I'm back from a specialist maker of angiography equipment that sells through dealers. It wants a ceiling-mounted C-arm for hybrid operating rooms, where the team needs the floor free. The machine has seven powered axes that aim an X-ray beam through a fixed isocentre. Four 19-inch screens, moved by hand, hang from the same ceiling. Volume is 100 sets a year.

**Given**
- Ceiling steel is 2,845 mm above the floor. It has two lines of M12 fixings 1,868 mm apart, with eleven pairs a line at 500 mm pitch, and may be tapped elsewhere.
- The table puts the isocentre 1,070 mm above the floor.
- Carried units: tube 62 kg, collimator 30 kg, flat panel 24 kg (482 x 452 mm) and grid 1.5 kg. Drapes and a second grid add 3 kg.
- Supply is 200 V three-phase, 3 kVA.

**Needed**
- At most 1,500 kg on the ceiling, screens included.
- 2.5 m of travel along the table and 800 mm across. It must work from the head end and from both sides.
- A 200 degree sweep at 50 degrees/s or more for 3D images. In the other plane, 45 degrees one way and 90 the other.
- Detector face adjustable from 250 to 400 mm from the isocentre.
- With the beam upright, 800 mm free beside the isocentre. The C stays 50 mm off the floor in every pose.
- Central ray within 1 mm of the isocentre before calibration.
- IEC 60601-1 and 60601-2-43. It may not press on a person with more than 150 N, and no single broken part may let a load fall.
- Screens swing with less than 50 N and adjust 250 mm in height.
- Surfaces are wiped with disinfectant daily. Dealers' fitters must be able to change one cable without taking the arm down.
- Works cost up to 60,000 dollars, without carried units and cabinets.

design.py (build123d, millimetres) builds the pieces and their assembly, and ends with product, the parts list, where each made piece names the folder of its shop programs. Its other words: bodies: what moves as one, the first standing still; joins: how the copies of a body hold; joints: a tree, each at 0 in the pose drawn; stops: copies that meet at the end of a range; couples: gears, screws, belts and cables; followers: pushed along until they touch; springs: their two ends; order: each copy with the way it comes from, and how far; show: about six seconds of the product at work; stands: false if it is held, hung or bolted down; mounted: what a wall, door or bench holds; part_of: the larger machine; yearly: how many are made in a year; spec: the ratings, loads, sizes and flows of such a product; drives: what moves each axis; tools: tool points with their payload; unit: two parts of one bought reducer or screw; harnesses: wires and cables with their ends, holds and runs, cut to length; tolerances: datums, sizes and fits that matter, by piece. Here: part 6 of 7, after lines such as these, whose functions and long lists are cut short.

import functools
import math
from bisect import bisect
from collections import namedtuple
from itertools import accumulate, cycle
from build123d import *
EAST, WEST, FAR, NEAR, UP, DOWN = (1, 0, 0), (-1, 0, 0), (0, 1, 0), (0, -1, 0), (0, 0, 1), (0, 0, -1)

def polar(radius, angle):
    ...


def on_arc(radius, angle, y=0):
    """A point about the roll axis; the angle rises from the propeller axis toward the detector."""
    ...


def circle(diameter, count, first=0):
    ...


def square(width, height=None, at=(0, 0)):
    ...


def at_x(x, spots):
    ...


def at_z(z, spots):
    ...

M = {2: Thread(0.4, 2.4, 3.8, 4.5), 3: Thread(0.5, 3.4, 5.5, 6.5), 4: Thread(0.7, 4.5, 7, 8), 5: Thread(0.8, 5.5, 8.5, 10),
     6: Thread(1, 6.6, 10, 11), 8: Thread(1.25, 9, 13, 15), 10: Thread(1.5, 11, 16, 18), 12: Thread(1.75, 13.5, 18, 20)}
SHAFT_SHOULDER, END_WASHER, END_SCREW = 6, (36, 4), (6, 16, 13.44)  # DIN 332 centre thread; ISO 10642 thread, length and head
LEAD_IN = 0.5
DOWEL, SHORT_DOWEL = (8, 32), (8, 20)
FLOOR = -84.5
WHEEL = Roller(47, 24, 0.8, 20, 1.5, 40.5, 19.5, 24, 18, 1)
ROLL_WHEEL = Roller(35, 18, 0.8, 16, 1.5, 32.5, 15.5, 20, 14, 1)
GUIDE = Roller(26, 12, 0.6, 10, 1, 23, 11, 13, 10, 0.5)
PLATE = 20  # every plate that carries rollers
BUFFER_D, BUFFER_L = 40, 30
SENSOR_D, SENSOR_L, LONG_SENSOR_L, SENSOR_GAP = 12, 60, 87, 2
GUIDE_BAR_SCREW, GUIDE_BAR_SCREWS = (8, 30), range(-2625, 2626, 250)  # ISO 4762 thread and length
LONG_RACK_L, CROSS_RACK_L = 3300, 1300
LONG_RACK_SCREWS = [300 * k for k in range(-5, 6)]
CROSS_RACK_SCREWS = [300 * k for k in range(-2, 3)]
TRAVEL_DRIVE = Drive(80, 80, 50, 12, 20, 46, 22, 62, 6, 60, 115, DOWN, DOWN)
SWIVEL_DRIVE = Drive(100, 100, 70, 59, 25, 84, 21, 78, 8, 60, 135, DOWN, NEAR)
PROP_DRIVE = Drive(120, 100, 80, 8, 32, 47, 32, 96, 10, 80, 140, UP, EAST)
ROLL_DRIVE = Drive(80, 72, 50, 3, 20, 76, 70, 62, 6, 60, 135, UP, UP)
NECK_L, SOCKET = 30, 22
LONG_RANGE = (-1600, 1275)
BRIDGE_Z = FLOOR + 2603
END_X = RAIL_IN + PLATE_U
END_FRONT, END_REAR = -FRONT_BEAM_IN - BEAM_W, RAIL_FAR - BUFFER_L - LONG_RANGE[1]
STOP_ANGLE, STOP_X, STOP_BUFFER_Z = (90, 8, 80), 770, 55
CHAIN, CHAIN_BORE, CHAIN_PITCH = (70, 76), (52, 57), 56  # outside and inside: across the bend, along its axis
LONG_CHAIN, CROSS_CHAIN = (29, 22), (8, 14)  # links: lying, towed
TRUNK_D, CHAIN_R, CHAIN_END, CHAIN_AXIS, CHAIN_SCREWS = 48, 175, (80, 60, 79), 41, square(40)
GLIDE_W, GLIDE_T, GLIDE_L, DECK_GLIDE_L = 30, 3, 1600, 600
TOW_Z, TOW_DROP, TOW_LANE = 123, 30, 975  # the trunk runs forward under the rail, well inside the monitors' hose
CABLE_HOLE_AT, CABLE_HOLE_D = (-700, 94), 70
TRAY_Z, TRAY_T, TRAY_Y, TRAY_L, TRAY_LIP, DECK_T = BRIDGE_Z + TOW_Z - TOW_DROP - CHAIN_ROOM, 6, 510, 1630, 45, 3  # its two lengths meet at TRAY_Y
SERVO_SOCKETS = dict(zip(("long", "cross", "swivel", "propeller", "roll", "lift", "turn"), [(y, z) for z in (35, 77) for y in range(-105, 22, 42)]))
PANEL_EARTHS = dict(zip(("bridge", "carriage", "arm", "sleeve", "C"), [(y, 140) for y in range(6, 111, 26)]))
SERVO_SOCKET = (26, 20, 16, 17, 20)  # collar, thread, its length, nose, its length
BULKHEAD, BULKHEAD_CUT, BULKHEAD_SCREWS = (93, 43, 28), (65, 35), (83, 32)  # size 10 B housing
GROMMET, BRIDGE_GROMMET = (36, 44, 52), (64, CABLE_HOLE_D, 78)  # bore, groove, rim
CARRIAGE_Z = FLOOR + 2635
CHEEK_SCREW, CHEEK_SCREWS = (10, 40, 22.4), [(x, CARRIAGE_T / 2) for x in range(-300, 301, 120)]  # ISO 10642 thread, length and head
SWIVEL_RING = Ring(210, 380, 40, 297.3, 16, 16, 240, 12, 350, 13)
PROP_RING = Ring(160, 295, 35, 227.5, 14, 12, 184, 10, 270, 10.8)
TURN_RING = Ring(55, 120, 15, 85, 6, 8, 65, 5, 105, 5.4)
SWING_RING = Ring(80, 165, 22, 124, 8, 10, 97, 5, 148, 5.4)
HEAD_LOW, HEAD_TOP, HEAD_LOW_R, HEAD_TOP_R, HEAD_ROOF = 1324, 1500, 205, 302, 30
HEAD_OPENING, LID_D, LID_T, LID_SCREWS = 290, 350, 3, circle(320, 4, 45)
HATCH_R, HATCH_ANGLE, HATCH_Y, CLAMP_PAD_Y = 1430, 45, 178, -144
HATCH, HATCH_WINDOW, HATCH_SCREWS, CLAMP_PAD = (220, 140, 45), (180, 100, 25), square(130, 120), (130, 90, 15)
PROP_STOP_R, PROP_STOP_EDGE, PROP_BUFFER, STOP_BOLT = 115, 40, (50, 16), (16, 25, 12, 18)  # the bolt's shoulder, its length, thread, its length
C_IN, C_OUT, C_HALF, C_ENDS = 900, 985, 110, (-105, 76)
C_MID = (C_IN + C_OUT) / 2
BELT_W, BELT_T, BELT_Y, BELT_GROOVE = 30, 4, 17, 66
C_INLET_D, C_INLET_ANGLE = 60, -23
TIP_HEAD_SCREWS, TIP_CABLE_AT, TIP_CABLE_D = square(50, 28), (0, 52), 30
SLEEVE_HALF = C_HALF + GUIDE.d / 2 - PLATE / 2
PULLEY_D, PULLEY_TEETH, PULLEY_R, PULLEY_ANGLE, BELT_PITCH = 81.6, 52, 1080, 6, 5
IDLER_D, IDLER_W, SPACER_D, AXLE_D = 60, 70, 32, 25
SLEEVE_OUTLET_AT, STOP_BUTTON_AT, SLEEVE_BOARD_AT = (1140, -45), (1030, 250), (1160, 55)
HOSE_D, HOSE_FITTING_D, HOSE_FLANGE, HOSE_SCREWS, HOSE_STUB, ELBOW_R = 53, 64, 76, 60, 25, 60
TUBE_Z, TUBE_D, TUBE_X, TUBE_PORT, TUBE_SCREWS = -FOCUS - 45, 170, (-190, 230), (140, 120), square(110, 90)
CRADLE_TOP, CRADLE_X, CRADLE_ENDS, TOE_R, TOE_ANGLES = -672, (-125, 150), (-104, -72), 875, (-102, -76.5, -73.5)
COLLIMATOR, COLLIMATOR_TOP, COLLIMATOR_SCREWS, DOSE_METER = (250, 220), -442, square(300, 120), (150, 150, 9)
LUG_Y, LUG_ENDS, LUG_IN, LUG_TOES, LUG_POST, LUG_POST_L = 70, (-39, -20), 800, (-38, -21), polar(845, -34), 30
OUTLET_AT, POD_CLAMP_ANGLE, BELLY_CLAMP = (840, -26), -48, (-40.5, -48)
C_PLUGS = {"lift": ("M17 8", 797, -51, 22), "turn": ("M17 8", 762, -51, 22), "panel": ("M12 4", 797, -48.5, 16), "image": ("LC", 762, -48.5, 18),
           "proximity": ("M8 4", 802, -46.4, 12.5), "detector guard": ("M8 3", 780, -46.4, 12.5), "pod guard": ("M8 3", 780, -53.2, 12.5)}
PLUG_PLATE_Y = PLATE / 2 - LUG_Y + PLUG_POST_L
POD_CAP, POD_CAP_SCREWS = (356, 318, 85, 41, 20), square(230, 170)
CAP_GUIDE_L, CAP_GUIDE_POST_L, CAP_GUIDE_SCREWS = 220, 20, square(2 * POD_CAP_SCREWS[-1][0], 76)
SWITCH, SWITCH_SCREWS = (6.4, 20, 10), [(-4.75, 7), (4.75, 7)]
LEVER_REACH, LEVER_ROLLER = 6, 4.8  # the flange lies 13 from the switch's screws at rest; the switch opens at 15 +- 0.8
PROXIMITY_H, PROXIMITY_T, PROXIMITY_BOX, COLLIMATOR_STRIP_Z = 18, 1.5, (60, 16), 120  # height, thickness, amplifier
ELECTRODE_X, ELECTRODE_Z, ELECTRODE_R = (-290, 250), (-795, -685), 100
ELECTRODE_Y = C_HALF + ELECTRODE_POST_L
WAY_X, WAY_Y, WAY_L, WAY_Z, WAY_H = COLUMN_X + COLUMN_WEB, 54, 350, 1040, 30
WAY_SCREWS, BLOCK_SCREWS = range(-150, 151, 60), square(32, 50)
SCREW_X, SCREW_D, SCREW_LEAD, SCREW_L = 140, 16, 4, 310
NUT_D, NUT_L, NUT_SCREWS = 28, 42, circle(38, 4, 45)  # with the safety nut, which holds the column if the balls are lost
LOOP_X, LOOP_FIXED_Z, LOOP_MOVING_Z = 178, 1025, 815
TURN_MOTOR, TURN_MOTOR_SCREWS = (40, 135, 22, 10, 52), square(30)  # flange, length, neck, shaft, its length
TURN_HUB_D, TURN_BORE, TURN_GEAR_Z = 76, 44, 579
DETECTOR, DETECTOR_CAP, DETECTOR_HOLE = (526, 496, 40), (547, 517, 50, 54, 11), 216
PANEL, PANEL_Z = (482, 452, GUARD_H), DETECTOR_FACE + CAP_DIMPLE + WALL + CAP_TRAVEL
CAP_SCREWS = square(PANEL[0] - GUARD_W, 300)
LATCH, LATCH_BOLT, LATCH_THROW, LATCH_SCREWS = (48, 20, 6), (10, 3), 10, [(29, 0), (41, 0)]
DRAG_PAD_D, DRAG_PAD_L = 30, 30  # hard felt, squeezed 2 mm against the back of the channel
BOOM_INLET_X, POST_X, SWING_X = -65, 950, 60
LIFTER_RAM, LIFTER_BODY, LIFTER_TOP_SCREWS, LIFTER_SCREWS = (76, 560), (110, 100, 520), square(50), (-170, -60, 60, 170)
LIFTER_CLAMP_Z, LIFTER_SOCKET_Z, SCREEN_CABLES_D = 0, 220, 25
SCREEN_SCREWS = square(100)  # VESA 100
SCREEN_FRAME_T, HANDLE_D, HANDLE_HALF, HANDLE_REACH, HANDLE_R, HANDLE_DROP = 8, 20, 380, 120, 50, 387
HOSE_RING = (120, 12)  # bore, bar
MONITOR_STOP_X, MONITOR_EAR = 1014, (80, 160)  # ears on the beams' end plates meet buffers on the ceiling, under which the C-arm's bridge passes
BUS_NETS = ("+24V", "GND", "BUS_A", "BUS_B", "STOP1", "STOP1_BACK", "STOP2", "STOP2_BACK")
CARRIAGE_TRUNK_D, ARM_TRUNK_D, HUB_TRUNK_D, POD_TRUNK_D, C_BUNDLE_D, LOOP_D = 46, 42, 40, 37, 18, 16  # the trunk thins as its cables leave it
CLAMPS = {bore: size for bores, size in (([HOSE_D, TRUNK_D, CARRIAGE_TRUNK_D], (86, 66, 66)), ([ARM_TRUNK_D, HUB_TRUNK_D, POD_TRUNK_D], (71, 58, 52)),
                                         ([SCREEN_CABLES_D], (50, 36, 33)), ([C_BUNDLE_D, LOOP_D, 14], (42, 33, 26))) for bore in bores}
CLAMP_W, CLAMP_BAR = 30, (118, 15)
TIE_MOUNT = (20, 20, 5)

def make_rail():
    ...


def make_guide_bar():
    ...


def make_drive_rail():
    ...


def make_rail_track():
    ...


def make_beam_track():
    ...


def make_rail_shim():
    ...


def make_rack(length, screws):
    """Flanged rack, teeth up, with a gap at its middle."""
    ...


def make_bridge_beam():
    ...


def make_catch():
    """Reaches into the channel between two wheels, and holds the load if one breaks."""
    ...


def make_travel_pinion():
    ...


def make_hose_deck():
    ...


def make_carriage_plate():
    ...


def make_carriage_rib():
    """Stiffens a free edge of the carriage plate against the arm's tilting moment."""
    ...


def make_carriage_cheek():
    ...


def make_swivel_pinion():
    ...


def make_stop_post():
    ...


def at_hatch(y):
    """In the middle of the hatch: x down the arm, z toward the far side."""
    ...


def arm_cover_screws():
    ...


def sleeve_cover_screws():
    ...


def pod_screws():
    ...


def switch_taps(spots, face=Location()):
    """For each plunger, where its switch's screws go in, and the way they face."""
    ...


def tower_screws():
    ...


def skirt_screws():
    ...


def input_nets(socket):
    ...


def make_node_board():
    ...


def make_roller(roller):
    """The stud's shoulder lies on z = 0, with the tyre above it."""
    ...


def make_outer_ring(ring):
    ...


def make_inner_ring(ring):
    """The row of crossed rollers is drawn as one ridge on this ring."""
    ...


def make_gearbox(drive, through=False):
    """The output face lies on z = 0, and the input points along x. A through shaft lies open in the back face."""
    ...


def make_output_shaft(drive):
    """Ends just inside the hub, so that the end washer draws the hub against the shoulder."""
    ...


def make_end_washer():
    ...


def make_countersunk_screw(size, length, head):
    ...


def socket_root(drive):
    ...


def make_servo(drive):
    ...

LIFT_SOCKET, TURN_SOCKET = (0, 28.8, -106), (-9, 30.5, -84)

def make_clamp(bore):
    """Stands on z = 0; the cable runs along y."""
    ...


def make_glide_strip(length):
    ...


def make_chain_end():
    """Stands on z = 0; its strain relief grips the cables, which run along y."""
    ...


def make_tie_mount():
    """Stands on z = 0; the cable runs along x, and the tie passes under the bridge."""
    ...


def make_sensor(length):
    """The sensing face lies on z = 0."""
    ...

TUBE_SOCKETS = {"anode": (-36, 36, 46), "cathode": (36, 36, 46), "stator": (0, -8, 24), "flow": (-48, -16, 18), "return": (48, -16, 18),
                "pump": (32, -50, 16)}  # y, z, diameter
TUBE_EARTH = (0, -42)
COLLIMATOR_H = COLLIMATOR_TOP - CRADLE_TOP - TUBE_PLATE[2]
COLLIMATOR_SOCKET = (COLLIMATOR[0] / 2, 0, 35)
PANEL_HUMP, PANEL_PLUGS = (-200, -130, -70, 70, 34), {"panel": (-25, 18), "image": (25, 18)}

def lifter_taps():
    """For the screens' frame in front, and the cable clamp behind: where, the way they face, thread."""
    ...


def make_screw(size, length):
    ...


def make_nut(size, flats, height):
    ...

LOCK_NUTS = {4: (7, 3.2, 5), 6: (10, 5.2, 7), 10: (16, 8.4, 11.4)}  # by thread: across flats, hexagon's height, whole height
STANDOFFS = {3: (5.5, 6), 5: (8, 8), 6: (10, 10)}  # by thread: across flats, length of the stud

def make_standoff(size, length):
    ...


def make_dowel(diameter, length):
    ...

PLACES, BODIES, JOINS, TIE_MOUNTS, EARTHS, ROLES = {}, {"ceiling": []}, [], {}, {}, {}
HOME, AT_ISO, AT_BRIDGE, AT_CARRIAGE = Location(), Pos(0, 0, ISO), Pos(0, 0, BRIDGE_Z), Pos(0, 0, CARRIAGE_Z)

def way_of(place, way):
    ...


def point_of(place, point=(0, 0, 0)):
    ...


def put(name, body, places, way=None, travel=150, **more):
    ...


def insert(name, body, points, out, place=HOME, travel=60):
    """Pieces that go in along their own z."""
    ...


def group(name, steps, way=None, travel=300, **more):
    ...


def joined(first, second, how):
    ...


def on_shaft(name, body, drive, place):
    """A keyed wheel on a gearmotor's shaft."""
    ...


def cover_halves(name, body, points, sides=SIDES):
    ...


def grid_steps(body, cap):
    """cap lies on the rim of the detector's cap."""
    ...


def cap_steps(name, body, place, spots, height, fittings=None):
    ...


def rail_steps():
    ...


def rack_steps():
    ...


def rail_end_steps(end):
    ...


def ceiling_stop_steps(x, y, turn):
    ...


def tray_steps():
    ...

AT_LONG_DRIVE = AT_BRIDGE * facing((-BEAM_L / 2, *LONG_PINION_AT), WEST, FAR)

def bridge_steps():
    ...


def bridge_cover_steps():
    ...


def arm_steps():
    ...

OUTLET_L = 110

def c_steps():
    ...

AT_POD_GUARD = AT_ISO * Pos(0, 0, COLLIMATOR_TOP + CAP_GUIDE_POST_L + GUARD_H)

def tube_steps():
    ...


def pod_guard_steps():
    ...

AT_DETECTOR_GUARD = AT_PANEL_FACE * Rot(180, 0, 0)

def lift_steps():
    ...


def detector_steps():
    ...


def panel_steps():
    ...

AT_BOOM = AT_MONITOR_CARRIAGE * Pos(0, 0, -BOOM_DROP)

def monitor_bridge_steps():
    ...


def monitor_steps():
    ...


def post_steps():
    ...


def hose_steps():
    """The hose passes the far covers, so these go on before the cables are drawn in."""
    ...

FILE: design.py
def cover_steps():
    return [put("Swivel lid", "arm", AT_ISO * Pos(0, 0, HEAD_LOW), path=[(0, 0, -15), (-450, 0, 0)]), insert("Cover screw", "arm", at_z(HEAD_LOW - LID_T, LID_SCREWS), DOWN, AT_ISO, 20),
            put("Arm hatch", "arm", AT_ISO * at_hatch(HATCH_Y), FAR), insert("Cover screw", "arm", at_z(LID_T, HATCH_SCREWS), UP, AT_ISO * at_hatch(HATCH_Y), 20),
            put("Arm cover", "arm", AT_ISO, EAST), insert("Cover screw", "arm", arm_cover_screws(), EAST, AT_ISO, 20),
            *[joined(put(f"{word} pod seal", "C", AT_ISO, NEAR, 400), "Far pod cover-1", "glue") for word in ("Front", "Rear")],
            *cover_halves("sleeve cover", "sleeve", sleeve_cover_screws(), [-1]), *cover_halves("pod cover", "C", pod_screws(), [-1]),
            *cover_halves("skirt", "lift", skirt_screws()), *cover_halves("tower cover", "C", tower_screws())]


ORDER = [*rail_steps(), *rack_steps(), *group("bridge", bridge_steps(), FAR, 3000), *on_shaft("Travel pinion", "long pinion", TRAVEL_DRIVE, AT_LONG_DRIVE),
         *rail_end_steps(1), *ceiling_stop_steps(STOP_X, END_FRONT + LONG_RANGE[0] - BUFFER_L, -90), *ceiling_stop_steps(MONITOR_STOP_X, END_FRONT, 90),
         *tray_steps(), *arm_steps(), *c_steps(), *tube_steps(), *pod_guard_steps(), *lift_steps(), *detector_steps(), *post_steps(), *hose_steps(),
         *panel_steps(), *bridge_cover_steps(), *cover_steps(),
         *cap_steps("Pod cap", "C", AT_POD_GUARD, POD_CAP_SCREWS, POD_CAP[3]), *cap_steps("Detector cap", "detector", AT_DETECTOR_GUARD, CAP_SCREWS, DETECTOR_CAP[3], grid_steps),
         *monitor_bridge_steps(), *rail_end_steps(-1), *monitor_steps()]
JOINS += [["Coupling-1", "Ball screw-1", "clamp"], ["Propeller pinion-1", "Propeller output shaft-1", "press"]]


#
# The generator, the water cooler and the positioner's cabinet stand outside. Rails and where they come from:
#   200 V 3~, 3 kVA, 10 A breaker, through two stop contactors to seven servo amplifiers. Each amplifier has its own overload trip,
#     24 V brake output and encoder input, and one hybrid cable (3 phases, earth, brake pair, encoder pair) from a socket of its own to its
#     motor. Both plugs are M17 hybrids (630 V, earth leading, screen on the shell), so no 200 V core shares a plug with what follows:
#     long and cross travel 1.5 A (4.5 A peak), swivel and roll 2.6 A (7.8), propeller 5.5 A (16), lift 1.3 A (4), turn 0.5 A (1.5).
#   24 V DC, 2 A fuse: the bus cable, from node board to node board (carriage, arm, sleeve). The boards feed and read the ten
#     limit and position sensors and the three proximity sensors. The same cable carries the two channels of the stop button, which
#     pass the boards as bare tracks and drop the contactors and the brakes. A broken roll belt shows as lag between scale and encoder.
#   24 V DC, 20 mA from the cabinet's safety relay: one loop through the four switches of each collision cap, past all boards. An open
#     loop brakes every axis; only the console's override key then lets them back away, at a creep.
#   24 V DC, 4 A fuses: collimator and flat panel, from a supply set 1 V high for the loss on the way; the X-ray frames come back by fibre.
#   24 V DC, 3 A fuses: the four monitors.
#   48 V DC, 2 A fuse: the tube's oil pump. The second pair of its cable is the generator's interlock: a loop through the housing's
#     thermal, pressure and flow switches, any of which stops the exposure.
#   24 V DC, 5 A fuse, reversed by the console's up and down keys: the screens' lifting column.
#   The control socket carries only these circuits of 24 and 48 V; their screens lie in the clamps of its hood.
#   Earth, each lead from a stud of its own on the socket panel: 2.5 mm2 to bridge, carriage, arm and sleeve, and 6 mm2 to the C. Bonds go on
#     from the C to tube, mast and lift, and from the lift to the detector, so that no link lies more than 0.09 ohm from the panel.
#     A bond joins the tray's two lengths. The rails are earthed by the building's steel.
#   Generator: two 75 kV cables and the anode's stator cable, which pass the grommet unbroken with the two coolant hoses. These carry
#     3.5 l/min of water and glycol to the tube's own heat exchanger: 3 kW at a rise of 13 K and a loss of 1.7 bar.
# Chains, conduits, their fittings, sleeves, clamps and grommets all open lengthwise, so that one cable can be laid in or changed with its plugs on.

def place_of(copy):
    name, number = copy.rsplit("-", 1)
    return PLACES[name][int(number) - 1]


def end(copy, by, at, out, **more):
    place = place_of(copy)
    return {"on": copy, "by": by, "at": point_of(place, at), "out": way_of(place, out),
            **{key: way_of(place, value) if key in ("row", "exit") else value for key, value in more.items()}}


def held(copy, at=None, along=FAR):
    """In the bore of a clamp, or at a point of a fitting."""
    place = place_of(copy)
    return {"by": copy, "at": point_of(place, at or (0, 0, CLAMPS[float(copy.split()[-1].split("-")[0])][1] / 2)), "along": way_of(place, along)}


def in_outlet(number):
    return held(f"Hose outlet-{number}", (0, 0, OUTLET_L - CLAMP_W / 2), UP)


def in_chain_end(number):
    return held(f"Chain end-{number}", (0, 0, CHAIN_AXIS))


def tied(across, *names):
    return {name: {"tie": TIE_MOUNTS[name], "at": point_of(place, (0, 0, TIE_MOUNT[2] + across / 2)), "along": way_of(place, EAST)}
            for name in names for place in [place_of(TIE_MOUNTS[name])]}


def open_end(copy, depth):
    """Cables that come in through a piece, from depth behind it."""
    return {"by": "open", "at": point_of(place_of(copy), (0, 0, -depth)), "out": way_of(place_of(copy), UP), "fitted_in_place": True}


def iso(*point):
    return list(point_of(AT_ISO, point))


def in_room(*points):
    return [[x, y, FLOOR + height] for x, y, height in points]


def covered(cover, *via):
    return {"via": list(via), "cover": cover}


def chained(start, links, finish):
    return {**covered("sleeve", start, sum(links) * CHAIN_PITCH + CHAIN_END[1], finish), "chain": True}


def cable(kind, d, start, finish, cores=None, **more):
    return {"kind": kind, "d": d, "from": start, "to": finish, **({"cores": cores} if cores else {}), **more}


def cores(first_pin, *wires):
    """wires are (net, colour, amps); they lie on pins from first_pin at the start, and from 1 at the finish."""
    return [[net, str(first_pin + k), str(k + 1), colour, amps] for k, (net, colour, amps) in enumerate(wires)]


def servo_cable(name):
    d, mm2, amps = SERVO_CABLES[name]
    phases = [(f"{name} {phase}", f"{colour} {mm2} mm2", amps) for phase, colour in zip("UVW", ("brown", "black", "grey"))]
    return cable(f"4x{mm2} screened hybrid servo robot cable", d, f"{name} feed", name, cores(
        1, *phases, ("PE", f"green-yellow {mm2} mm2", 0), (f"{name} brake+", "red 0.34 mm2", 0.5), (f"{name} brake-", "blue 0.34 mm2", 0.5),
        (f"{name} encoder+", "white 0.25 mm2", 0.1), (f"{name} encoder-", "violet 0.25 mm2", 0.1)))


def bus_cable(start, finish):
    colours = ("red", "blue", "white", "brown", "yellow", "green", "grey", "pink")
    return cable("8x0.25 screened twisted-pair robot cable", 7, start, finish, cores(1, *zip(BUS_NETS, colours, (0.5, 0.5, *[0.05] * 6))))


def supply_cable(name, start, first_pin):
    pair = SIGNAL_PAIRS[name]
    return cable("2x1.0 screened hybrid twisted-pair robot cable", 6.5, start, name, cores(
        first_pin, (f"{name} 24V", "brown 1.0 mm2", 2), (pair[0], "white 0.14 mm2", 0.1), (f"{name} 0V", "blue 1.0 mm2", 2), (pair[1], "black 0.14 mm2", 0.1)))


def sensor_cable(name, socket):
    return cable("4x0.14 screened robot cable", 4, f"{name} input", name, cores(1, *zip(input_nets(socket), ("brown", "white", "blue", "black"), [0.02] * 4)))


def guard_leads(cap, start, first_pin):
    """Out to a cap's switches, and back."""
    return [[f"{cap} guard {net}", f"{start}.{first_pin + k}", f"{cap} guard.{k + 1}", GUARD_WIRE, 0.02] for k, net in enumerate((1, 5))]


def guard_loop(cap):
    """From its plug through a cap's four switches, one after the other, and back."""
    pins = ["plug.1", *(f"switch {k}.{pin}" for k in (1, 2, 3, 4) for pin in (1, 2)), "plug.2"]
    return [[f"{cap} guard {k + 1}", start, finish, GUARD_WIRE, 0.02] for k, (start, finish) in enumerate(zip(pins[::2], pins[1::2]))]


def earth_lead(start, finish, mm2=2.5):
    return ["PE", f"{start}.1", f"{finish}.1", f"{mm2} mm2 green-yellow flex"]


def earths(*names):
    return {name: EARTHS[name] for name in names}


def on_plug_plate(name, out, mate):
    by, radius, angle, _ = C_PLUGS[name]
    return end("Plug plate-1", by, on_arc(radius, angle, PLUG_PLATE_Y + DECK_T / 2), out, mates=mate, after=WIRED, keyed="by coded inserts", **({"mm2": 1} if name == "panel" else {}))


def on_panel_top(out, mate):
    return end("Flat panel-1", C_PLUGS["detector guard"][0], GUARD_PLUG_AT, out, mates=mate)


def node(number, socket):
    return {"board": f"Node board-{number}", "ref": f"J{socket}", "keyed": "by numbered sleeves and lead length"}


def motor_end(copy, drive, **more):
    return end(copy, "M17 8", socket_root(drive) + Vector(drive.out) * SOCKET, drive.out, **more)


def sensor_end(copy):
    return end(copy, "lead", (0, 0, LONG_SENSOR_L if copy.startswith("Long") else SENSOR_L), UP)


def switch_ends(first):
    return {f"switch {k + 1}": end(f"Cap switch-{first + k}", "solder", (SWITCH[0] / 2, 0, -LEVER_REACH - SWITCH[2]), DOWN, row=FAR) for k in range(4)}


def strip_end(copy, width):
    """The socket on the amplifier of a strip electrode."""
    return end(copy, "M8 4", (PROXIMITY_BOX[0] / 2, (width + PROXIMITY_BOX[1] + PROXIMITY_T) / 2, PROXIMITY_H / 2), EAST)


def sensor_lead(name, copy, board, socket, length, *points):
    return {"name": name.capitalize(), "after": ("Position sensor-2", "Position sensor-4", "Node board-3")[board - 1], "ends": {f"{name} input": node(board, socket), name: sensor_end(copy)},
            "runs": [[name, length, *points, f"{name} input"]], "cables": [sensor_cable(name, socket)]}


WIRED = "Far pod cover-1"
BRIDGE_SENSORS = {"long limit": ("Limit sensor-2", 7), "long position": ("Position sensor-3", 8)}
PROXIMITY_INPUTS = {"proximity": 5, "collimator proximity": 6, "pod proximity": 7}

SERVO_CABLES = {"long": (9, 0.75, 1.5), "cross": (9, 0.75, 1.5), "swivel": (9, 0.75, 2.6), "propeller": (10, 1.5, 5.5), "roll": (9, 0.75, 2.6),
                "lift": (7, 0.34, 1.3), "turn": (7, 0.34, 0.5)}  # diameter, mm2, amps
SIGNAL_PAIRS = {"collimator": ("CAN high", "CAN low"), "panel": ("frame sync+", "frame sync-")}
GUARD_WIRE, GUARD_PLUG_AT = "0.25 mm2 orange flex", (40, 170, PANEL[2] + 6)

TRUNK = {
    "name": "Trunk", "after": WIRED,
    "ends": {
        **{f"{name} feed": end(f"Servo socket-{k}", "M17 8", (0, 0, SERVO_SOCKET[4]), UP, keyed="by coded inserts") for k, name in enumerate(SERVO_SOCKETS, 1)},
        "control": end("Bulkhead socket-1", "heavy-duty 42", (0, 0, BULKHEAD[2]), UP, row=EAST, amps=10, mm2=2.5),
        "generator": open_end("Grommet-1", 30),
        **{f"{link} stud": end("Socket panel-1", "ring M6", (DECK_T, *spot), UP, row=EAST) for link, spot in PANEL_EARTHS.items()},
        **earths(*[f"{link} earth" for link in PANEL_EARTHS]),
        "long": motor_end("Travel motor-2", TRAVEL_DRIVE), "cross": motor_end("Travel motor-1", TRAVEL_DRIVE), "swivel": motor_end("Swivel motor-1", SWIVEL_DRIVE),
        "propeller": motor_end("Propeller motor-1", PROP_DRIVE), "roll": motor_end("Roll motor-1", ROLL_DRIVE, after="@near sleeve side"),
        **{name: end("X-ray tube-1", by, (TUBE_X[1] + 10, *TUBE_SOCKETS[name][:2]), EAST, **more)
           for name, by, more in (("anode", "mould", {}), ("cathode", "mould", {}), ("stator", "M17 4", {}), ("pump", "M12 4", {"keyed": "by coded inserts"}),
                                  ("flow", "fitting", {"fitted_in_place": True}), ("return", "fitting", {"fitted_in_place": True}))},
        "collimator": end("Collimator-1", "M12 4", Vector(COLLIMATOR_SOCKET) + Vector(10, 0, 0), EAST, mm2=1, keyed="by coded inserts"),
        **{name: on_plug_plate(name, FAR, f"C.{name} feed") for name in ("lift", "turn", "panel", "image", "detector guard")},
        "proximity": on_plug_plate("proximity", FAR, "C.proximity input"), "pod guard": on_plug_plate("pod guard", FAR, "Pod guard.plug"),
        "carriage in": node(1, 1), "carriage out": node(1, 2), "arm in": node(2, 1), "arm out": node(2, 2), "sleeve in": node(3, 1),
        **{name: sensor_end(copy) for name, (copy, _) in BRIDGE_SENSORS.items()}, **{f"{name} input": node(1, socket) for name, (_, socket) in BRIDGE_SENSORS.items()},
        **{f"{name} input": node(3, socket) for name, socket in PROXIMITY_INPUTS.items()},
        "collimator proximity": strip_end("Collimator sensor-1", COLLIMATOR[1]),
        "pod proximity": end("Pod sensor-1", "M8 4", (ELECTRODE_X[1], PROXIMITY_BOX[1] / 2 - ELECTRODE_Y, ELECTRODE_Z[1] - PROXIMITY_H / 2), EAST),
    },
    "holds": {
        "earth fork": {"at": [1275, -770, TRAY_Z + 165], "along": [0.2, 0.96, -0.2]},
        "tray": in_chain_end(4), "tow": in_chain_end(3), **{f"tow {k}": held(f"Cable clamp {TRUNK_D}-{k}") for k in (1, 2, 3)},
        "deck fork": {"at": [560, -825, BRIDGE_Z + 150], "along": [-0.87, -0.45, 0.2]}, "deck": in_chain_end(1), "cross tow": in_chain_end(2),
        "cheek": held(f"Cable clamp {CARRIAGE_TRUNK_D}-2"), "carriage": held(f"Cable clamp {CARRIAGE_TRUNK_D}-1"),
        "head": held(f"Cable clamp {ARM_TRUNK_D}-1"), "arm": held(f"Cable clamp {ARM_TRUNK_D}-2"),
        "drive plate": held("Cable clamp 14-1"), "foot": held(f"Cable clamp {HUB_TRUNK_D}-1"), "hub": held(f"Cable clamp {HUB_TRUNK_D}-2"),
        "sleeve outlet": in_outlet(1), "C outlet": in_outlet(2), "pod": held(f"Cable clamp {POD_TRUNK_D}-1"), **tied(14, "beam 1", "beam 2"), **tied(4, "bridge end"),
    },
    "runs": [
        *[[f"{name} feed", length, "tray"] for name, length in zip(SERVO_SOCKETS, (445, 455, 460, 475, 455, 460, 480))],
        *[[f"{link} stud", 165, "earth fork"] for link in PANEL_EARTHS], covered("sleeve", "earth fork", 460, "tray"),
        covered("sleeve", "control", 455, "tray"), covered("sleeve", "generator", 605, "tray"),
        chained("tray", LONG_CHAIN, "tow"),
        covered("white sleeve", "tow", 295, "tow 1", 375, "tow 2", 341, "tow 3", 685, [TOW_LANE, -590, BRIDGE_Z + CABLE_HOLE_AT[1]], [END_X, CABLE_HOLE_AT[0], BRIDGE_Z + CABLE_HOLE_AT[1]], "deck fork", 228, "deck"),
        covered("sleeve", "deck fork", 700, [400, -790, BRIDGE_Z + 95], [150, -650, BRIDGE_Z + 70], "beam 1", 405, "beam 2"),
        ["beam 2", 295, "long"], ["beam 2", 395, [-740, -600, BRIDGE_Z + 100], "long position"],
        ["beam 2", 440, [-770, -590, BRIDGE_Z + 70], "bridge end", 195, [-825, -725, BRIDGE_Z + 188], [-805, -778, BRIDGE_Z + 197], "long limit"],
        chained("deck", CROSS_CHAIN, "cross tow"),
        covered("sleeve", "cross tow", 188, "cheek", 365, "carriage"),
        ["carriage", 560, "cross"], ["carriage", 280, "swivel"], ["carriage", 620, "carriage in"],
        ["carriage", 790, [-15, -295, CARRIAGE_Z + 130], [-85, -220, CARRIAGE_Z + 150], "carriage out"],
        ["carriage", 550, "long limit input"], ["carriage", 600, [70, -60, CARRIAGE_Z + 165], "long position input"],
        ["beam 2", 430, [-740, -650, BRIDGE_Z + 60], "bridge earth"], ["carriage", 265, "carriage earth"], ["arm", 105, "arm earth"],
        covered("sleeve", "carriage", 400, iso(40, -75, 1620), iso(33, -40, 1500), "head",
                1740, *[iso(x, y, 1400) for x, y in ((-40, 150), (-170, 60), (-150, -110), (0, -170), (200, -120))], iso(*on_arc(1410, 62, -100)), "arm"),
        ["arm", 730, iso(*on_arc(1480, 28, -40)), "propeller"], covered("sleeve", "arm", 1015, iso(*on_arc(1400, 30)), "drive plate"),
        ["drive plate", 345, iso(1440, 40, 480), iso(1485, -50, 420), "arm in"], ["drive plate", 350, iso(1440, 40, 490), iso(1480, -50, 445), "arm out"],
        covered("sleeve", "arm", 1700, iso(*on_arc(1450, 32, -20)), iso(*on_arc(1490, 20, 70)), iso(1455, 95, 300), iso(1470, 110, 150),
                *[iso(1525, *polar(115, -60 * k)) for k in range(6)], "foot", 258, "hub"),
        ["hub", 290, iso(1130, 85, -95), "roll"], ["hub", 310, iso(1150, -90, -40), "sleeve in"], ["hub", 205, "sleeve earth"],
        *[["sleeve outlet", 450, iso(SLEEVE_OUTLET_AT[0], SLEEVE_HALF, SLEEVE_OUTLET_AT[1] + 20), iso(1170, -60, -20), iso(1184, -125, 10), f"{name} input"] for name in PROXIMITY_INPUTS],
        covered("sleeve", "hub", 290, iso(SLEEVE_OUTLET_AT[0], SLEEVE_HALF + PLATE, SLEEVE_OUTLET_AT[1]), "sleeve outlet"),
        covered("white conduit 40", "sleeve outlet", 1600, iso(1150, 420, -110), iso(1130, 600, -480), iso(930, 570, -720), iso(770, 380, -450), "C outlet"),
        covered("sleeve", "C outlet", 485, iso(*on_arc(*OUTLET_AT, LUG_Y)), iso(*on_arc(860, -35, -10)), "pod"),
        ["pod", 380, "anode"], ["pod", 380, "cathode"], ["pod", 340, "stator"], ["pod", 400, "flow"], ["pod", 400, "return"], ["pod", 365, "pump"], ["pod", 440, "collimator"],
        ["pod", 260, "C earth"], ["pod", 620, iso(330, -70, -690), iso(170, -115, -600), "collimator proximity"], ["pod", 370, "pod proximity"],
        *[["pod", length, iso(*on_arc(850, -55, 70)), name] for name, length in zip(C_PLUGS, (260, 285, 225, 300, 325, 320, 250))],
    ],
    "cables": [
        *map(servo_cable, SERVO_CABLES), bus_cable("control", "carriage in"), bus_cable("carriage out", "arm in"), bus_cable("arm out", "sleeve in"),
        cable("4x0.5 robot cable", 5.7, "control", "pump", cores(21, ("pump 48V", "brown", 1), ("tube interlock", "white", 0.1), ("pump 0V", "blue", 1), ("tube interlock back", "black", 0.1))),
        supply_cable("collimator", "control", 25), supply_cable("panel", "control", 29),
        cable("75 kV X-ray flex cable", 13, "generator", "anode", amps=1), cable("75 kV X-ray flex cable", 13, "generator", "cathode", amps=5),
        cable("4x1.0 screened robot cable", 7.5, "generator", "stator", cores(1, ("stator main", "brown", 3), ("stator shift", "black", 3), ("stator common", "grey", 4), ("PE", "green-yellow", 0))),
        cable("PU hose 10x7", 10, "generator", "flow"), cable("PU hose 10x7", 10, "generator", "return"), cable("fibre flex cable", 2, "generator", "image"),
        *[sensor_cable(name, socket) for name, (_, socket) in BRIDGE_SENSORS.items()], *[sensor_cable(name, socket) for name, socket in PROXIMITY_INPUTS.items()],
    ],
    "wires": [*[earth_lead(f"{link} stud", f"{link} earth", 6 if link == "C" else 2.5) for link in PANEL_EARTHS],
              *guard_leads("pod", "control", 33), *guard_leads("detector", "control", 35)],
}

C_HARNESS = {
    "name": "C", "after": "Hose outlet-2",
    "ends": {
        **{f"{name} feed": on_plug_plate(name, NEAR, f"Trunk.{name}") for name in ("lift", "turn", "panel", "image", "detector guard")},
        "proximity input": on_plug_plate("proximity", NEAR, "Trunk.proximity"), **earths("mast bond", "lift bond", "mast earth", "lift earth"),
        "lift": end("Lift motor-1", "M17 8", Vector(LIFT_SOCKET) + Vector(EAST) * SOCKET, EAST, exit=UP),
        "turn": end("Turn gearmotor-1", "M17 8", Vector(TURN_SOCKET) + Vector(EAST) * SOCKET, EAST, exit=UP),
        **{name: end("Flat panel-1", by, (PANEL_HUMP[1] + 8, PANEL_PLUGS[name][0], PANEL[2] + PANEL_PLUGS[name][1]), EAST, **more)
           for name, by, more in (("panel", "M12 4", {"mm2": 1}), ("image", "LC", {}))},
        "proximity": strip_end("Proximity sensor-1", PANEL[1]), "detector guard": on_panel_top(EAST, "Detector guard.plug"),
    },
    "holds": {"tip fork": {"at": iso(*on_arc(C_MID, C_ENDS[1] - 1, TIP_CABLE_AT[1])), "along": way_of(HOME, on_arc(1, C_ENDS[1] + 89))},
              "mast": held(f"Cable clamp {LOOP_D}-1"), "column": held(f"Cable clamp {LOOP_D}-2"), "belly": held(f"Cable clamp {C_BUNDLE_D}-1"), **tied(10.5, "carrier")},
    "runs": [
        *[[name, length, iso(*on_arc(850, -46, -60)), "belly"]
          for name, length in (("lift feed", 255), ("turn feed", 265), ("panel feed", 215), ("image feed", 220), ("detector guard feed", 180), ("proximity input", 165))],
        ["mast bond", 250, "belly"], ["lift bond", 295, "belly"],
        covered("sleeve", "belly", 1945, iso(*on_arc(870, -26, -20)), iso(*on_arc(C_IN + 10, C_INLET_ANGLE)),
                *[iso(*on_arc(C_MID, angle, max(angle, 0) * 0.7)) for angle in range(-15, 61, 15)], "tip fork", 150, "mast"),
        ["tip fork", 200, iso(185, 55, 900), iso(178, 48, 850), "lift"], ["mast earth", 65, "mast"],
        covered("sleeve", "mast", 690, iso(LOOP_X, 55, 1175), iso(LOOP_X, -3, 1233), iso(LOOP_X, -61, 1175), "column"),
        ["column", 210, "turn"], ["column", 225, "lift earth"],
        covered("sleeve", "column", 635, iso(130, -50, 690), iso(50, -40, 680), iso(0, 0, TURN_GEAR_Z + 10), iso(35, 35, 535), "carrier"),
        ["carrier", 410, iso(20, -25, 545), "panel"], ["carrier", 325, iso(0, 55, 548), "image"], ["carrier", 125, "detector guard"], ["carrier", 260, iso(150, 215, 540), "proximity"],
    ],
    "cables": [servo_cable("lift"), servo_cable("turn"), supply_cable("panel", "panel feed", 1), cable("fibre flex cable", 2, "image feed", "image"),
               sensor_cable("proximity", PROXIMITY_INPUTS["proximity"])],
    "wires": [earth_lead("mast bond", "mast earth"), earth_lead("lift bond", "lift earth"), *guard_leads("detector", "detector guard feed", 1)],
}

POD_GUARD = {
    "name": "Pod guard", "after": "Hose outlet-2", "ends": {"plug": on_plug_plate("pod guard", NEAR, "Trunk.pod guard"), **switch_ends(1)},
    "holds": tied(3, "collimator back", "collimator side", "collimator front"),
    "runs": [["plug", 465, iso(380, -50, -660), iso(190, -20, -620), "collimator back"], ["collimator back", 150, "switch 1"], ["collimator back", 165, "switch 2"],
             ["collimator back", 300, iso(132, -60, -565), iso(125, -115, -567), "collimator side", 310, iso(-132, -112, -565), "collimator front"],
             ["collimator front", 135, "switch 3"], ["collimator front", 150, "switch 4"]],
    "wires": guard_loop("pod"),
}

DETECTOR_GUARD = {
    "name": "Detector guard", "after": TIE_MOUNTS["panel back"], "ends": {"plug": on_panel_top(WEST, "C.detector guard"), **switch_ends(5)},
    "holds": {"panel top": {"by": "tape", "on": "Flat panel-1", "at": iso(-40, 110, PANEL_Z + PANEL[2] + 1.5), "along": NEAR}, **tied(3, "panel front", "panel back")},
    "runs": [["plug", 90, "panel top"], ["panel top", 320, iso(-210, 10, 540), "panel front"], ["panel top", 345, iso(60, 70, 524), iso(210, 10, 540), "panel back"],
             ["panel front", 185, "switch 1"], ["panel front", 170, "switch 2"], ["panel back", 170, "switch 3"], ["panel back", 185, "switch 4"]],
    "wires": guard_loop("detector"),
}

BONDS = [
    {"name": "Tray bond", "after": "Lying long chain-1", "ends": earths("hose tray", "tray extension"),
     "runs": [["hose tray", 84, "tray extension"]], "wires": [earth_lead("hose tray", "tray extension")]},
    {"name": "Tube bond", "after": "Collimator-1", "ends": {**earths("tube bond"), "tube earth": end("X-ray tube-1", "ring M6", (TUBE_X[1], *TUBE_EARTH), NEAR, row=EAST)},
     "runs": [["tube bond", 180, "tube earth"]], "wires": [earth_lead("tube bond", "tube earth", 6)]},
    {"name": "Detector bond", "after": WIRED, "ends": earths("detector bond", "detector earth"),
     "runs": [["detector bond", 325, iso(-5, 40, 665), iso(-12, 5, TURN_GEAR_Z + 10), iso(-35, -30, 545), "detector earth"]], "wires": [earth_lead("detector bond", "detector earth")]},
]

MONITOR_HOSE = {
    "name": "Monitors", "after": f"Cable clamp {HOSE_D}-1",
    "ends": {"ceiling": open_end("Hose outlet-3", 0), **{f"screen {k}": end(f"Monitor-{k}", "push-pull 14", (0, 0, -SCREEN_FRAME_T), DOWN, keyed="by lead length") for k in (1, 2, 3, 4)},
             "lifter": end("Lifting column-1", "M12 power", (-LIFTER_BODY[0] / 2 - 10, 0, LIFTER_SOCKET_Z), WEST)},
    "holds": {"outlet": in_outlet(3), "beam": held(f"Cable clamp {HOSE_D}-1"), "elbow": held("Hose elbow-1", (ELBOW_R + CLAMP_W / 2, 0, HOSE_STUB + ELBOW_R), EAST),
              "gland": held("Boom gland-1", (0, 0, CLAMP_W / 2), UP), "column": held(f"Cable clamp {SCREEN_CABLES_D}-1")},
    "runs": [["ceiling", 96, "outlet"],
             covered("white conduit 40", "outlet", 2050, *in_room((1085, -2080, 2000), (1095, -1950, 1760), (1090, -1800, 2000), (1070, -1788, 2500)), "beam", 2350,
                     *in_room((830, -1795, 2400), (690, -1800, 2200), (560, -1805, 2420), (425, -1805, 2577), (290, -1795, 2400), (170, -1770, 2110), (10, -1735, 2040)), "elbow"),
             covered("white sleeve", "elbow", 1290, *[list(point_of(AT_BOOM, point)) for point in (
                 (BOOM_INLET_X, -107, -18), (BOOM_INLET_X, -50, 0), (0, 0, 18), (220, 0, 20), (500, 0, 0), (POST_X, 0, 5))], "gland",
                     1150, *[list(point_of(AT_BOOM, point)) for point in ((1140, 0, -110), (1190, 10, -500), (1130, 20, -860), (1030, 25, -760))], "column"),
             *[["column", length, f"screen {k}"] for k, length in enumerate(2 * (400, 340), 1)], ["column", 260, "lifter"]],
    "cables": [*[cable("hybrid video and 24 V flex cable", 9, "ceiling", f"screen {k}", amps=2) for k in (1, 2, 3, 4)],
               cable("2x1.5 flex cable", 6.5, "ceiling", "lifter", cores(1, ("lifter up", "brown", 4), ("lifter down", "blue", 4)))],
}

HARNESSES = [
    TRUNK, C_HARNESS, POD_GUARD, DETECTOR_GUARD, *BONDS, MONITOR_HOSE,
    sensor_lead("swivel limit", "Long limit sensor-1", 1, 6, 145), sensor_lead("swivel position", "Position sensor-1", 1, 5, 140),
    sensor_lead("cross limit", "Limit sensor-1", 1, 3, 225), sensor_lead("cross position", "Position sensor-2", 1, 4, 230),
    sensor_lead("propeller limit", "Limit sensor-3", 2, 4, 380), sensor_lead("propeller position", "Position sensor-4", 2, 3, 330),
    sensor_lead("roll limit", "Limit sensor-4", 3, 3, 358, iso(1150, 10, -85), iso(1170, -105, -30)), sensor_lead("roll position", "Position sensor-5", 3, 4, 355, iso(1160, -10, -80), iso(1184, -105, -20)),
    {"name": "Stop button", "after": TIE_MOUNTS["sleeve"],
     "ends": {"board": {**node(3, 9), "after": "@far sleeve side"}, "button": end("Stop button-1", "lead", (0, 0, -26), DOWN)},
     "holds": tied(4.5, "sleeve"), "runs": [["button", 130, "sleeve", 315, iso(1160, 30, 130), iso(1145, -105, 122), "board"]],
     "cables": [cable("4x0.25 cable", 4.5, "board", "button", cores(1, *zip(BUS_NETS[4:], ("yellow", "green", "grey", "pink"), [0.05] * 4)))]},
]


# ---------------------------------------------------------------- pieces

def made(name, material, finish):
    return {name: {"folder": name.lower().replace(" ", "_"), "material": material, "finish": finish}}


def all_made(material, finish, *names):
    return {name: entry for one in names for name, entry in made(one, material, finish).items()}


def unit(description, material, finish, grams, *threads, **more):
    return {"bought": description, "material": material, "finish": finish, "grams": grams, **({"threads": [t for some in threads for t in some]} if threads else {}), **more}


def thread(points, out, size, depth, male=False, pitch=None):
    return [{"male": male, "d": size, "pitch": pitch or M[size].pitch, "from": point_of(Pos(point)), "to": point_of(Pos(point), Vector(out) * -depth)} for point in points]


def roller_unit(name, roller, grams):
    return unit(f"stud-type track roller {name} with eccentric collar, sealed", "bearing steel", "ground steel", grams, thread([(0, 0, -roller.plain)], UP, roller.stud, roller.length - roller.plain, True, roller.pitch))


def bearing_unit(name, ring, rating, outer_grams, inner_grams):
    description = f"bolted crossed roller bearing {ring.bore} x {ring.outer} x {ring.width}, static {rating} kN"
    return {f"{name} bearing outer ring": unit(description, "bearing steel", "ground steel", outer_grams),
            f"{name} bearing inner ring": unit(description, "bearing steel", "ground steel", inner_grams, thread(at_z(0, circle(ring.inner_circle, ring.count)), DOWN, ring.thread, ring.width))}


def gearmotor_unit(kind, drive, watts, ratio, *grams, option=""):
    description = f"servo gearmotor 200 V {watts} W with 24 V spring brake and absolute encoder, right-angle gearbox {ratio}:1{option}"
    taps = [thread(at_z(z, square(drive.square)), out, drive.bolt, 2.5 * drive.bolt) for z, out in ((0, UP), (-drive.depth, DOWN))]
    return {f"{kind} gearbox": unit(description, "aluminium", "grey paint", grams[0], *taps), f"{kind} motor": unit(description, "steel", "black paint", grams[1]),
            f"{kind} output shaft": unit(description, "steel", "bright steel", grams[2], thread([(0, 0, drive.shaft_l - LEAD_IN)], UP, *END_SCREW[:2]))}


def sized(prefix):
    """Names, threads and lengths of the pieces whose names begin so."""
    return [(name, *map(int, name[len(prefix):].split("x"))) for name in PLACES if name.startswith(prefix)]


WHITE, WHITE_PLASTIC = "#eeeeea paint", "#eeeeea plastic"
LIFT_SERVO = "servo motor 200 V 150 W with 24 V spring brake and absolute encoder"
TURN_SERVO = "servo gearmotor 200 V 30 W with 24 V spring brake and absolute encoder, planetary gearbox 100:1"
BALL_SCREW = f"ball screw and nut 16 x 4 with safety nut, thread {SCREW_L} long, with fixed support FK12"
LIFT_GUIDE = "profile rail and carriage 20, long, 350 long, 21.2 kN"
ROLL_BELT = f"timing belt round-tooth {BELT_PITCH} mm, {BELT_W} wide, high-flex steel cords, breaking load 11 kN, open, 3400 long"
BEAM_LIMITER = "motorised X-ray collimator 24 V with copper filters and dose-area meter"
LIFTER = "electric linear actuator as a telescopic column for hanging loads, 24 V 4 A motor, 1000 N, stroke 300, with self-locking screw, safety nut and end switches"
MONITOR = "medical LCD monitor 19 inch, 24 V 45 W, VESA 100"
CAP_SWITCH = "sealed subminiature microswitch with roller lever and solder lugs, 1 NO, 24 V"
GRID_LATCH = "flat spring-loaded slide latch with thumb knob, throw 10"
ENERGY_CHAIN = f"openable energy chain 52 x 57, R{CHAIN_R}, for running on its side, with two end links and their strain reliefs"
LIMIT_SENSOR = "all-metal inductive limit sensor, 4 mm range,"

PIECES = {
    **all_made("aluminium 6061-T6", "aluminium", "Rail", "Drive rail"), **all_made("aluminium 6061-T6", "anodised aluminium", "Bridge beam", "Monitor beam"),
    **all_made("aluminium 6063-T6", "anodised aluminium", "Lift column", "Screen handle", "Grid rail"),
    **all_made("stainless steel 420", "stainless steel", "Rail track", "Beam track", "Monitor track", "Inner track", "Outer track", "Side track", "Guide bar"),
    **all_made("mild steel S235", "zinc steel", "Catch", "Stop post", "Swivel spacer", "Drive plate", "Near sleeve side", "Far sleeve side", "Board shelf", "Belt clamp", "Nut plate", "Hose deck", "Cross tow", "Socket panel"),
    **all_made("mild steel S235", WHITE, "Rail shim", "Rail end", "Stop angle", "Guide angle", "Guide plate", "Bridge end", "Tow bracket", "Tip cap", "Trolley plate", "Monitor carriage", "Boom"),
    **all_made("aluminium 6061-T6", WHITE, "Boom hanger", "Screen post", "Turntable", "Screen frame"),
    **all_made("mild steel S235", "dark grey paint", "Carriage plate", "Carriage rib", "Carriage cheek"),
    **all_made("aluminium 5052-H32", WHITE, "Front cover", "Rear cover", "Left cover", "Right cover", "Carriage cover", "Swivel lid", "Arm hatch", "Hose tray", "Tray extension"),
    **all_made("alloy steel 42CrMo4", "blackened steel", "Travel pinion", "Swivel pinion", "Propeller pinion", "Propeller gear", "Propeller hub"),
    **all_made("mild steel S235", "zinc steel", "Belt anchor", "Tension bar", "Clamp bar", "Swing spacer"), **made("Tip plate", "structural steel S355", "zinc steel"),
    **all_made("mild steel S235", "zinc steel", "Upper stop", "Lower stop", "Swivel bracket", "Propeller bracket", "Plug plate"), **made("Brake plate", "stainless steel 420", "stainless steel"),
    **all_made("acetal (POM)", WHITE_PLASTIC, "Lower wiper", "Cap cone"), **made("Cap plunger", "stainless steel 303", "stainless steel"),
    **all_made("aluminium 6061-T6", "aluminium", "Panel pillar", "Cap guide", "Swing flange"),
    **all_made("steel C45", "blackened steel", "Swivel gear", "Swivel hub", "Turn gear", "Turn pinion", "Idler axle", "Thrust pad"),
    **made("Support arm", "aluminium A356", WHITE), **made("Sleeve frame", "aluminium A356", "cast aluminium"), **made("C beam", "aluminium 6061-T6", WHITE),
    **all_made("aluminium 6061-T6", "aluminium", "Idler spacer", "Sensor bar", "Cradle side", "Tube plate", "Hose lug", "Lift head", "Mast", "Lift sole", "Detector carrier", "Monitor beam end"),
    **all_made("ABS V0", WHITE_PLASTIC, "Arm cover", "Pod cap", "Detector cover", "Detector cap", "Boom housing",
               *[f"{word} {name}" for word in ("Near", "Far") for name in ("sleeve cover", "pod cover", "skirt", "tower cover")]),
    **made("Cap spring", "stainless steel 304", "stainless steel"), **made("Node board", "FR4", "green"),
    "Wheel": roller_unit("KRE47", WHEEL, 390), "Roll wheel": roller_unit("KRE35", ROLL_WHEEL, 170), "Guide roller": roller_unit("KRE26", GUIDE, 60),
    **bearing_unit("Swivel", SWIVEL_RING, 281, 11895, 9405), **bearing_unit("Propeller", PROP_RING, 173, 6546, 4854), **bearing_unit("Turn", TURN_RING, 29.5, 631, 369),
    **bearing_unit("Swing", SWING_RING, 50.9, 1480, 1130),
    **gearmotor_unit("Travel", TRAVEL_DRIVE, 200, 60, 3200, 1400, 250), **gearmotor_unit("Swivel", SWIVEL_DRIVE, 400, 150, 6500, 1800, 500),
    **gearmotor_unit("Propeller", PROP_DRIVE, 1000, 100, 10500, 3600, 600, option=" with through shaft"), **gearmotor_unit("Roll", ROLL_DRIVE, 400, 50, 3200, 1800, 280),
    "Lift motor": unit(LIFT_SERVO, "steel", "black paint", 850), "Lift motor shaft": unit(LIFT_SERVO, "steel", "bright steel", 50),
    "Turn gearmotor": unit(TURN_SERVO, "steel", "black paint", 900, thread(at_z(0, TURN_MOTOR_SCREWS), UP, 4, 12)), "Turn output shaft": unit(TURN_SERVO, "steel", "bright steel", 70),
    "Ball screw": unit(BALL_SCREW, "bearing steel", "bright steel", 480, thread([(0, 0, SCREW_L)], UP, SCREW_D, SCREW_L, True, SCREW_LEAD)),
    "Ball nut": unit(BALL_SCREW, "bearing steel", "grey steel", 190, thread([(0, 0, NUT_L)], UP, SCREW_D, NUT_L + 10, pitch=SCREW_LEAD), thread(at_z(0, NUT_SCREWS), UP, 5, 10)),
    "Ball screw support": unit(BALL_SCREW, "steel", "blackened steel", 260),
    "Coupling": unit("backlash-free jaw coupling 25 x 38 with clamp hubs, bores 8 and 10 with keyways", "aluminium", "aluminium", 40),
    "Guide rail": unit(LIFT_GUIDE, "bearing steel", "ground steel", 775), "Guide block": unit(LIFT_GUIDE, "bearing steel", "ground steel", 390, thread(at_z(WAY_H, BLOCK_SCREWS), UP, 5, 8.5)),
    "Long rack": unit("flanged gear rack module 2, 3300 long", "steel", "blackened steel", 14300), "Cross rack": unit("flanged gear rack module 2, 1300 long", "steel", "blackened steel", 5600),
    "Roll belt": unit(ROLL_BELT, "rubber", "black rubber", 600, flexible=True), "Roll belt loop": unit(ROLL_BELT, "rubber", "black rubber", 65, flexible=True),
    "Roll pulley": unit(f"timing pulley round-tooth {BELT_PITCH} mm, {PULLEY_TEETH} teeth, for two belts {BELT_W} wide, bore 20 with keyway", "steel", "blackened steel", 2500),
    "Idler": unit(f"smooth belt idler {IDLER_D} x {IDLER_W} on two sealed ball bearings 6005, bore {AXLE_D}", "steel", "zinc steel", 900),
    "Roll scale": unit("self-adhesive magnetic scale tape 10 wide", "rubber", "dark grey rubber", 90, flexible=True),
    **{f"Cable clamp {bore}": unit(f"two-shell hose and cable clamp, bore {bore}", "PP", "black plastic", round(length * height * 0.02))
       for bore, (length, height, _) in CLAMPS.items() if f"Cable clamp {bore}" in PLACES},
    "Hose elbow": unit("two-part flanged 90 degree elbow for divisible corrugated conduit 40", "PA6", WHITE_PLASTIC, 260),
    "Hose outlet": unit("two-part flanged swivel fitting for divisible corrugated conduit 40", "PA6", WHITE_PLASTIC, 150),
    "Hose ring": unit(f"hose guide ring, bore {HOSE_RING[0]}, with M8 stud", "steel", WHITE, 380, thread([(0, 0, 0)], UP, 8, 10, True)),
    **{name: unit(f"self-adhesive nylon glide strip {GLIDE_W} x {GLIDE_T}, {length} long", "PA6", WHITE_PLASTIC, grams)
       for name, length, grams in (("Wear strip", GLIDE_L, 165), ("Deck strip", DECK_GLIDE_L, 60))},
    "Chain end": unit(ENERGY_CHAIN, "PA6-GF30", "black plastic", 260, thread(at_z(0, CHAIN_SCREWS), DOWN, 6, 15)),
    **{f"{word} {name} chain": unit(ENERGY_CHAIN, "PA6-GF30", "black plastic", 95 * count)
       for name, links in (("long", LONG_CHAIN), ("cross", CROSS_CHAIN)) for word, count in zip(("Lying", "Towed"), links)},
    "Brake lining": unit("moulded friction lining ring 76 x 50 x 3", "bakelite", "dark grey plastic", 15),
    "Disc springs": unit("four disc springs 45 x 22.4 x 1.75, DIN 2093 B, free height 12.2, set to 9.4", "spring steel", "blackened steel", 66),
    "Tie mount": unit("self-adhesive cable tie mount 20 x 20", "PA6", WHITE_PLASTIC, 1),
    "Drag pad": unit(f"hard felt friction pad {DRAG_PAD_D} x {DRAG_PAD_L}, one M8 stud", "felt", "grey felt", 15, thread([(0, 0, 0)], UP, 8, 12, True)),
    "Buffer": unit("rubber buffer 40 x 30, one M8 stud", "rubber", "black rubber", 60, thread([(0, 0, 0)], UP, 8, 12, True)),
    **{name: unit(f"{what} M12 x {length}, 24 V, with lead", "brass", "nickel", 40, thread([(0, 0, length)], UP, SENSOR_D, length, True, 1))
       for name, what, length in (("Limit sensor", LIMIT_SENSOR, SENSOR_L), ("Long limit sensor", LIMIT_SENSOR, LONG_SENSOR_L),
                                  ("Position sensor", "two-channel magnetic position sensor", SENSOR_L))},
    "Stop button": unit("emergency stop button 40, 2 NC, 24 V, M20 neck, with lead", "PA6", "#c0281e plastic", 70, thread([(0, 0, 0)], UP, 20, 26, True, 1.5)),
    "Bulkhead socket": unit("heavy-duty EMC bulkhead socket with screen clamps, size 10 B, 42 poles, 250 V 10 A", "aluminium", "grey paint", 190),
    "Servo socket": unit("M17 hybrid bulkhead socket, 630 V 14 A, earth leading, screen on the shell, M20 neck", "brass", "nickel", 45,
                         thread([(0, 0, 0)], UP, *SERVO_SOCKET[1:3], True, 1.5)),
    **{name: unit(f"split rubber grommet {bore} for hole {groove}", "rubber", "black rubber", grams)
       for name, (bore, groove, _), grams in (("Grommet", GROMMET, 10), ("Bridge grommet", BRIDGE_GROMMET, 25))},
    "X-ray tube": unit("rotating-anode X-ray tube assembly 125 kV, lead-lined, oil-filled, with 48 V 1 A oil pump, oil-to-water heat exchanger, and thermal, pressure and flow switches",
                       "steel", "light grey paint", 62000, thread(at_z(CRADLE_TOP - TUBE_Z, TUBE_SCREWS), UP, 8, 20), thread(at_x(TUBE_X[1], [TUBE_EARTH]), EAST, 6, 15)),
    "Collimator": unit(BEAM_LIMITER, "steel", "grey paint", 30000, thread(at_z(COLLIMATOR_H, CAP_GUIDE_SCREWS), UP, 6, 16)),
    "Dose meter": unit(BEAM_LIMITER, "PC", "dark grey plastic", 250),
    "Flat panel": unit("flat panel X-ray detector 482 x 452, 24 V", "aluminium", "grey paint", 24000,
                       *[thread(taps, way, 2, 5) for taps, way in switch_taps(CAP_SCREWS, Rot(180, 0, 0))]),
    **{name: unit(f"capacitive proximity sensor 24 V, range {reach} mm, with guarded {electrode} electrode and M8 socket", "PC", "dark grey plastic", grams)
       for name, reach, electrode, grams in (("Proximity sensor", 100, "self-adhesive strip", 90), ("Collimator sensor", 150, "self-adhesive strip", 60), ("Pod sensor", 150, "band", 290))},
    **{f"{word} pod seal": unit(f"self-adhesive closed-cell foam tape 3 x 0.8, {length} long", "foam", "grey foam", 1) for word, length in (("Front", 600), ("Rear", 1000))},
    "Cap switch": unit(CAP_SWITCH, "PA6", "black plastic", 5), "Cap switch lever": unit(CAP_SWITCH, "stainless steel 304", "stainless steel", 0.5),
    "Monitor": unit(MONITOR, "ABS", "light grey plastic", 4900, thread(at_z(0, SCREEN_SCREWS), DOWN, 4, 12)), "Monitor glass": unit(MONITOR, "glass", "#14161c plastic", 560),
    "Boom plug": unit("ribbed plug for square tube 80 x 5", "LDPE", "black plastic", 45),
    "Boom gland": unit(f"ribbed plug for square tube 80 x 5 with split cable gland {SCREEN_CABLES_D}", "PA6", WHITE_PLASTIC, 75),
    "Felt disc": unit("self-adhesive hard felt friction disc 50 x 13", "felt", "grey felt", 12),
    "Lifting column": unit(LIFTER, "aluminium", "anodised aluminium", 5500, *[thread(points, out, size, 15) for points, out, size in lifter_taps()]),
    "Lifting column ram": unit(LIFTER, "aluminium", "anodised aluminium", 3000, thread(at_z(0, LIFTER_TOP_SCREWS), UP, 8, 20)),
    **{f"Lock nut M{size}": {"bought": f"ISO10511 M{size}"} for size in LOCK_NUTS}, "End screw": {"bought": "ISO10642 M6x16"},
    "End washer": unit("countersunk shaft-end washer 36 x 4, hole 6.6", "steel", "blackened steel", 29), "Wide washer": unit("heavy washer 6.4 x 17 x 3, DIN 7349", "steel", "zinc steel", 4.6),
    "Grid": unit("anti-scatter grid 400 x 380", "aluminium", "light grey paint", 1500),
    "Grid latch": unit(GRID_LATCH, "zinc", "light grey paint", 30, thread(at_z(0, LATCH_SCREWS), DOWN, 4, LATCH[2])), "Grid latch bolt": unit(GRID_LATCH, "zinc", "dark grey paint", 5),
    **{name: {"bought": f"ISO4762 M{size}x{length}"} for name, size, length in sized("Screw M")},
    **{name: unit(f"male-female hexagon standoff M{size} x {length} + {STANDOFFS[size][1]}", "steel", "zinc steel", round(0.007 * STANDOFFS[size][0] ** 2 * length),
                  thread([(0, 0, 0)], UP, size, STANDOFFS[size][1], True), thread([(0, 0, length)], UP, size, min(length - 1.5, 2.5 * size)))
       for name, size, length in sized("Standoff M")},
    **{f"Thin nut M{size}": {"bought": f"ISO4035 M{size}x{pitch}"} for size, pitch in ((10, 1), (12, 1), (16, 1.5), (20, 1.5))},
    "Cover screw": {"bought": "ISO7380 M5x10", "finish": WHITE}, "Dowel": {"bought": "ISO2338 8x32"}, "Set screw": {"bought": "ISO4026 M4x5"},
    "Short dowel": {"bought": "ISO2338 8x20"}, "Nut M10": {"bought": "ISO4032 M10"}, "Track screw": {"bought": "ISO10642 M3x8"}, "Cheek screw": {"bought": "ISO10642 M10x40"},
    "Guide bar screw": {"bought": "ISO4762 M8x30"}, "Wheel track screw": {"bought": "ISO10642 M4x25"}, "Cone screw": {"bought": "ISO10642 M5x20"},
    "Stop bolt": unit("shoulder screw 16 x 25, M12, ISO 7379, 12.9", "steel", "blackened steel", 88, thread([(0, 0, 0)], UP, *STOP_BOLT[2:], True)),
    "Ring buffer": unit("hollow rubber buffer 50 x 16, bore 16, 90 Shore A", "rubber", "black rubber", 35),

    "Rail bolt": {"bought": "ISO4762 M12x40", "hosted": True}, "Ceiling bolt": {"bought": "ISO4762 M10x30", "hosted": True},
    "Ceiling screw": {"bought": "ISO4762 M5x25", "hosted": True},
}


def copies(name, part):
    return [place * part for place in PLACES[name]]


if __name__ == "__main__":
    assembly = Compound(children=[
        *copies("Rail", make_rail()),  # Rail
        *copies("Rail track", make_rail_track()),  # Rail track
        *copies("Rail shim", make_rail_shim()),  # Rail shim
        *copies("Rail bolt", make_screw(12, 40)),  # Rail bolt
        *copies("Drive rail", make_drive_rail()),  # Drive rail
        *copies("Long rack", make_rack(LONG_RACK_L, LONG_RACK_SCREWS)),  # Long rack
        *copies("Screw M6x20", make_screw(6, 20)),  # Screw M6x20
        *copies("Guide bar", make_guide_bar()),  # Guide bar
        *copies("Guide bar screw", make_screw(*GUIDE_BAR_SCREW)),  # Guide bar screw
        *copies("Carriage plate", make_carriage_plate()),  # Carriage plate
        *copies("Carriage rib", make_carriage_rib()),  # Carriage rib
        *copies("Screw M10x40", make_screw(10, 40)),  # Screw M10x40
        *copies("Dowel", make_dowel(*DOWEL)),  # Dowel
        *copies("Screw M6x10", make_screw(6, 10)),  # Screw M6x10
        *copies("Swivel bearing outer ring", make_outer_ring(SWIVEL_RING)),  # Swivel bearing outer ring
        *copies("Swivel bearing inner ring", make_inner_ring(SWIVEL_RING)),  # Swivel bearing inner ring
        *copies("Screw M12x45", make_screw(12, 45)),  # Screw M12x45
        *copies("Swivel gearbox", make_gearbox(SWIVEL_DRIVE)),  # Swivel gearbox
        *copies("Swivel motor", make_servo(SWIVEL_DRIVE)),  # Swivel motor
        *copies("Swivel output shaft", make_output_shaft(SWIVEL_DRIVE)),  # Swivel output shaft
        *copies("Screw M8x40", make_screw(8, 40)),  # Screw M8x40
        *copies("Swivel pinion", make_swivel_pinion()),  # Swivel pinion
        *copies("End washer", make_end_washer()),  # End washer
        *copies("End screw", make_countersunk_screw(*END_SCREW)),  # End screw
        *copies("Stop post", make_stop_post()),  # Stop post
        *copies("Long limit sensor", make_sensor(LONG_SENSOR_L)),  # Long limit sensor
        *copies("Thin nut M12", make_nut(12, 18, 6)),  # Thin nut M12
        *copies("Position sensor", make_sensor(SENSOR_L)),  # Position sensor
        *copies("Standoff M3x10", make_standoff(3, 10)),  # Standoff M3x10
        *copies("Node board", make_node_board()),  # Node board
        *copies("Screw M3x8", make_screw(3, 8)),  # Screw M3x8
        *copies("Standoff M6x65", make_standoff(6, 65)),  # Standoff M6x65
        *copies("Cable clamp 46", make_clamp(46)),  # Cable clamp 46
        *copies("Cable clamp 42", make_clamp(42)),  # Cable clamp 42
        *copies("Screw M6x65", make_screw(6, 65)),  # Screw M6x65
        *copies("Carriage cheek", make_carriage_cheek()),  # Carriage cheek
        *copies("Cheek screw", make_countersunk_screw(*CHEEK_SCREW)),  # Cheek screw
        *copies("Wheel", make_roller(WHEEL)),  # Wheel
        *copies("Thin nut M20", make_nut(20, 30, 10)),  # Thin nut M20
        *copies("Catch", make_catch()),  # Catch
        *copies("Screw M8x35", make_screw(8, 35)),  # Screw M8x35
        *copies("Guide roller", make_roller(GUIDE)),  # Guide roller
        *copies("Thin nut M10", make_nut(10, 16, 5)),  # Thin nut M10
        *copies("Travel gearbox", make_gearbox(TRAVEL_DRIVE)),  # Travel gearbox
        *copies("Travel motor", make_servo(TRAVEL_DRIVE)),  # Travel motor
        *copies("Travel output shaft", make_output_shaft(TRAVEL_DRIVE)),  # Travel output shaft
        *copies("Screw M6x30", make_screw(6, 30)),  # Screw M6x30
        *copies("Travel pinion", make_travel_pinion()),  # Travel pinion
        *copies("Limit sensor", make_sensor(SENSOR_L)),  # Limit sensor
        *copies("Bridge beam", make_bridge_beam()),  # Bridge beam
        *copies("Beam track", make_beam_track()),  # Beam track
        *copies("Cross rack", make_rack(CROSS_RACK_L, CROSS_RACK_SCREWS)),  # Cross rack
        *copies("Tie mount", make_tie_mount()),  # Tie mount
        *copies("Hose deck", make_hose_deck()),  # Hose deck
        *copies("Deck strip", make_glide_strip(DECK_GLIDE_L)),  # Deck strip
        *copies("Chain end", make_chain_end()),  # Chain end
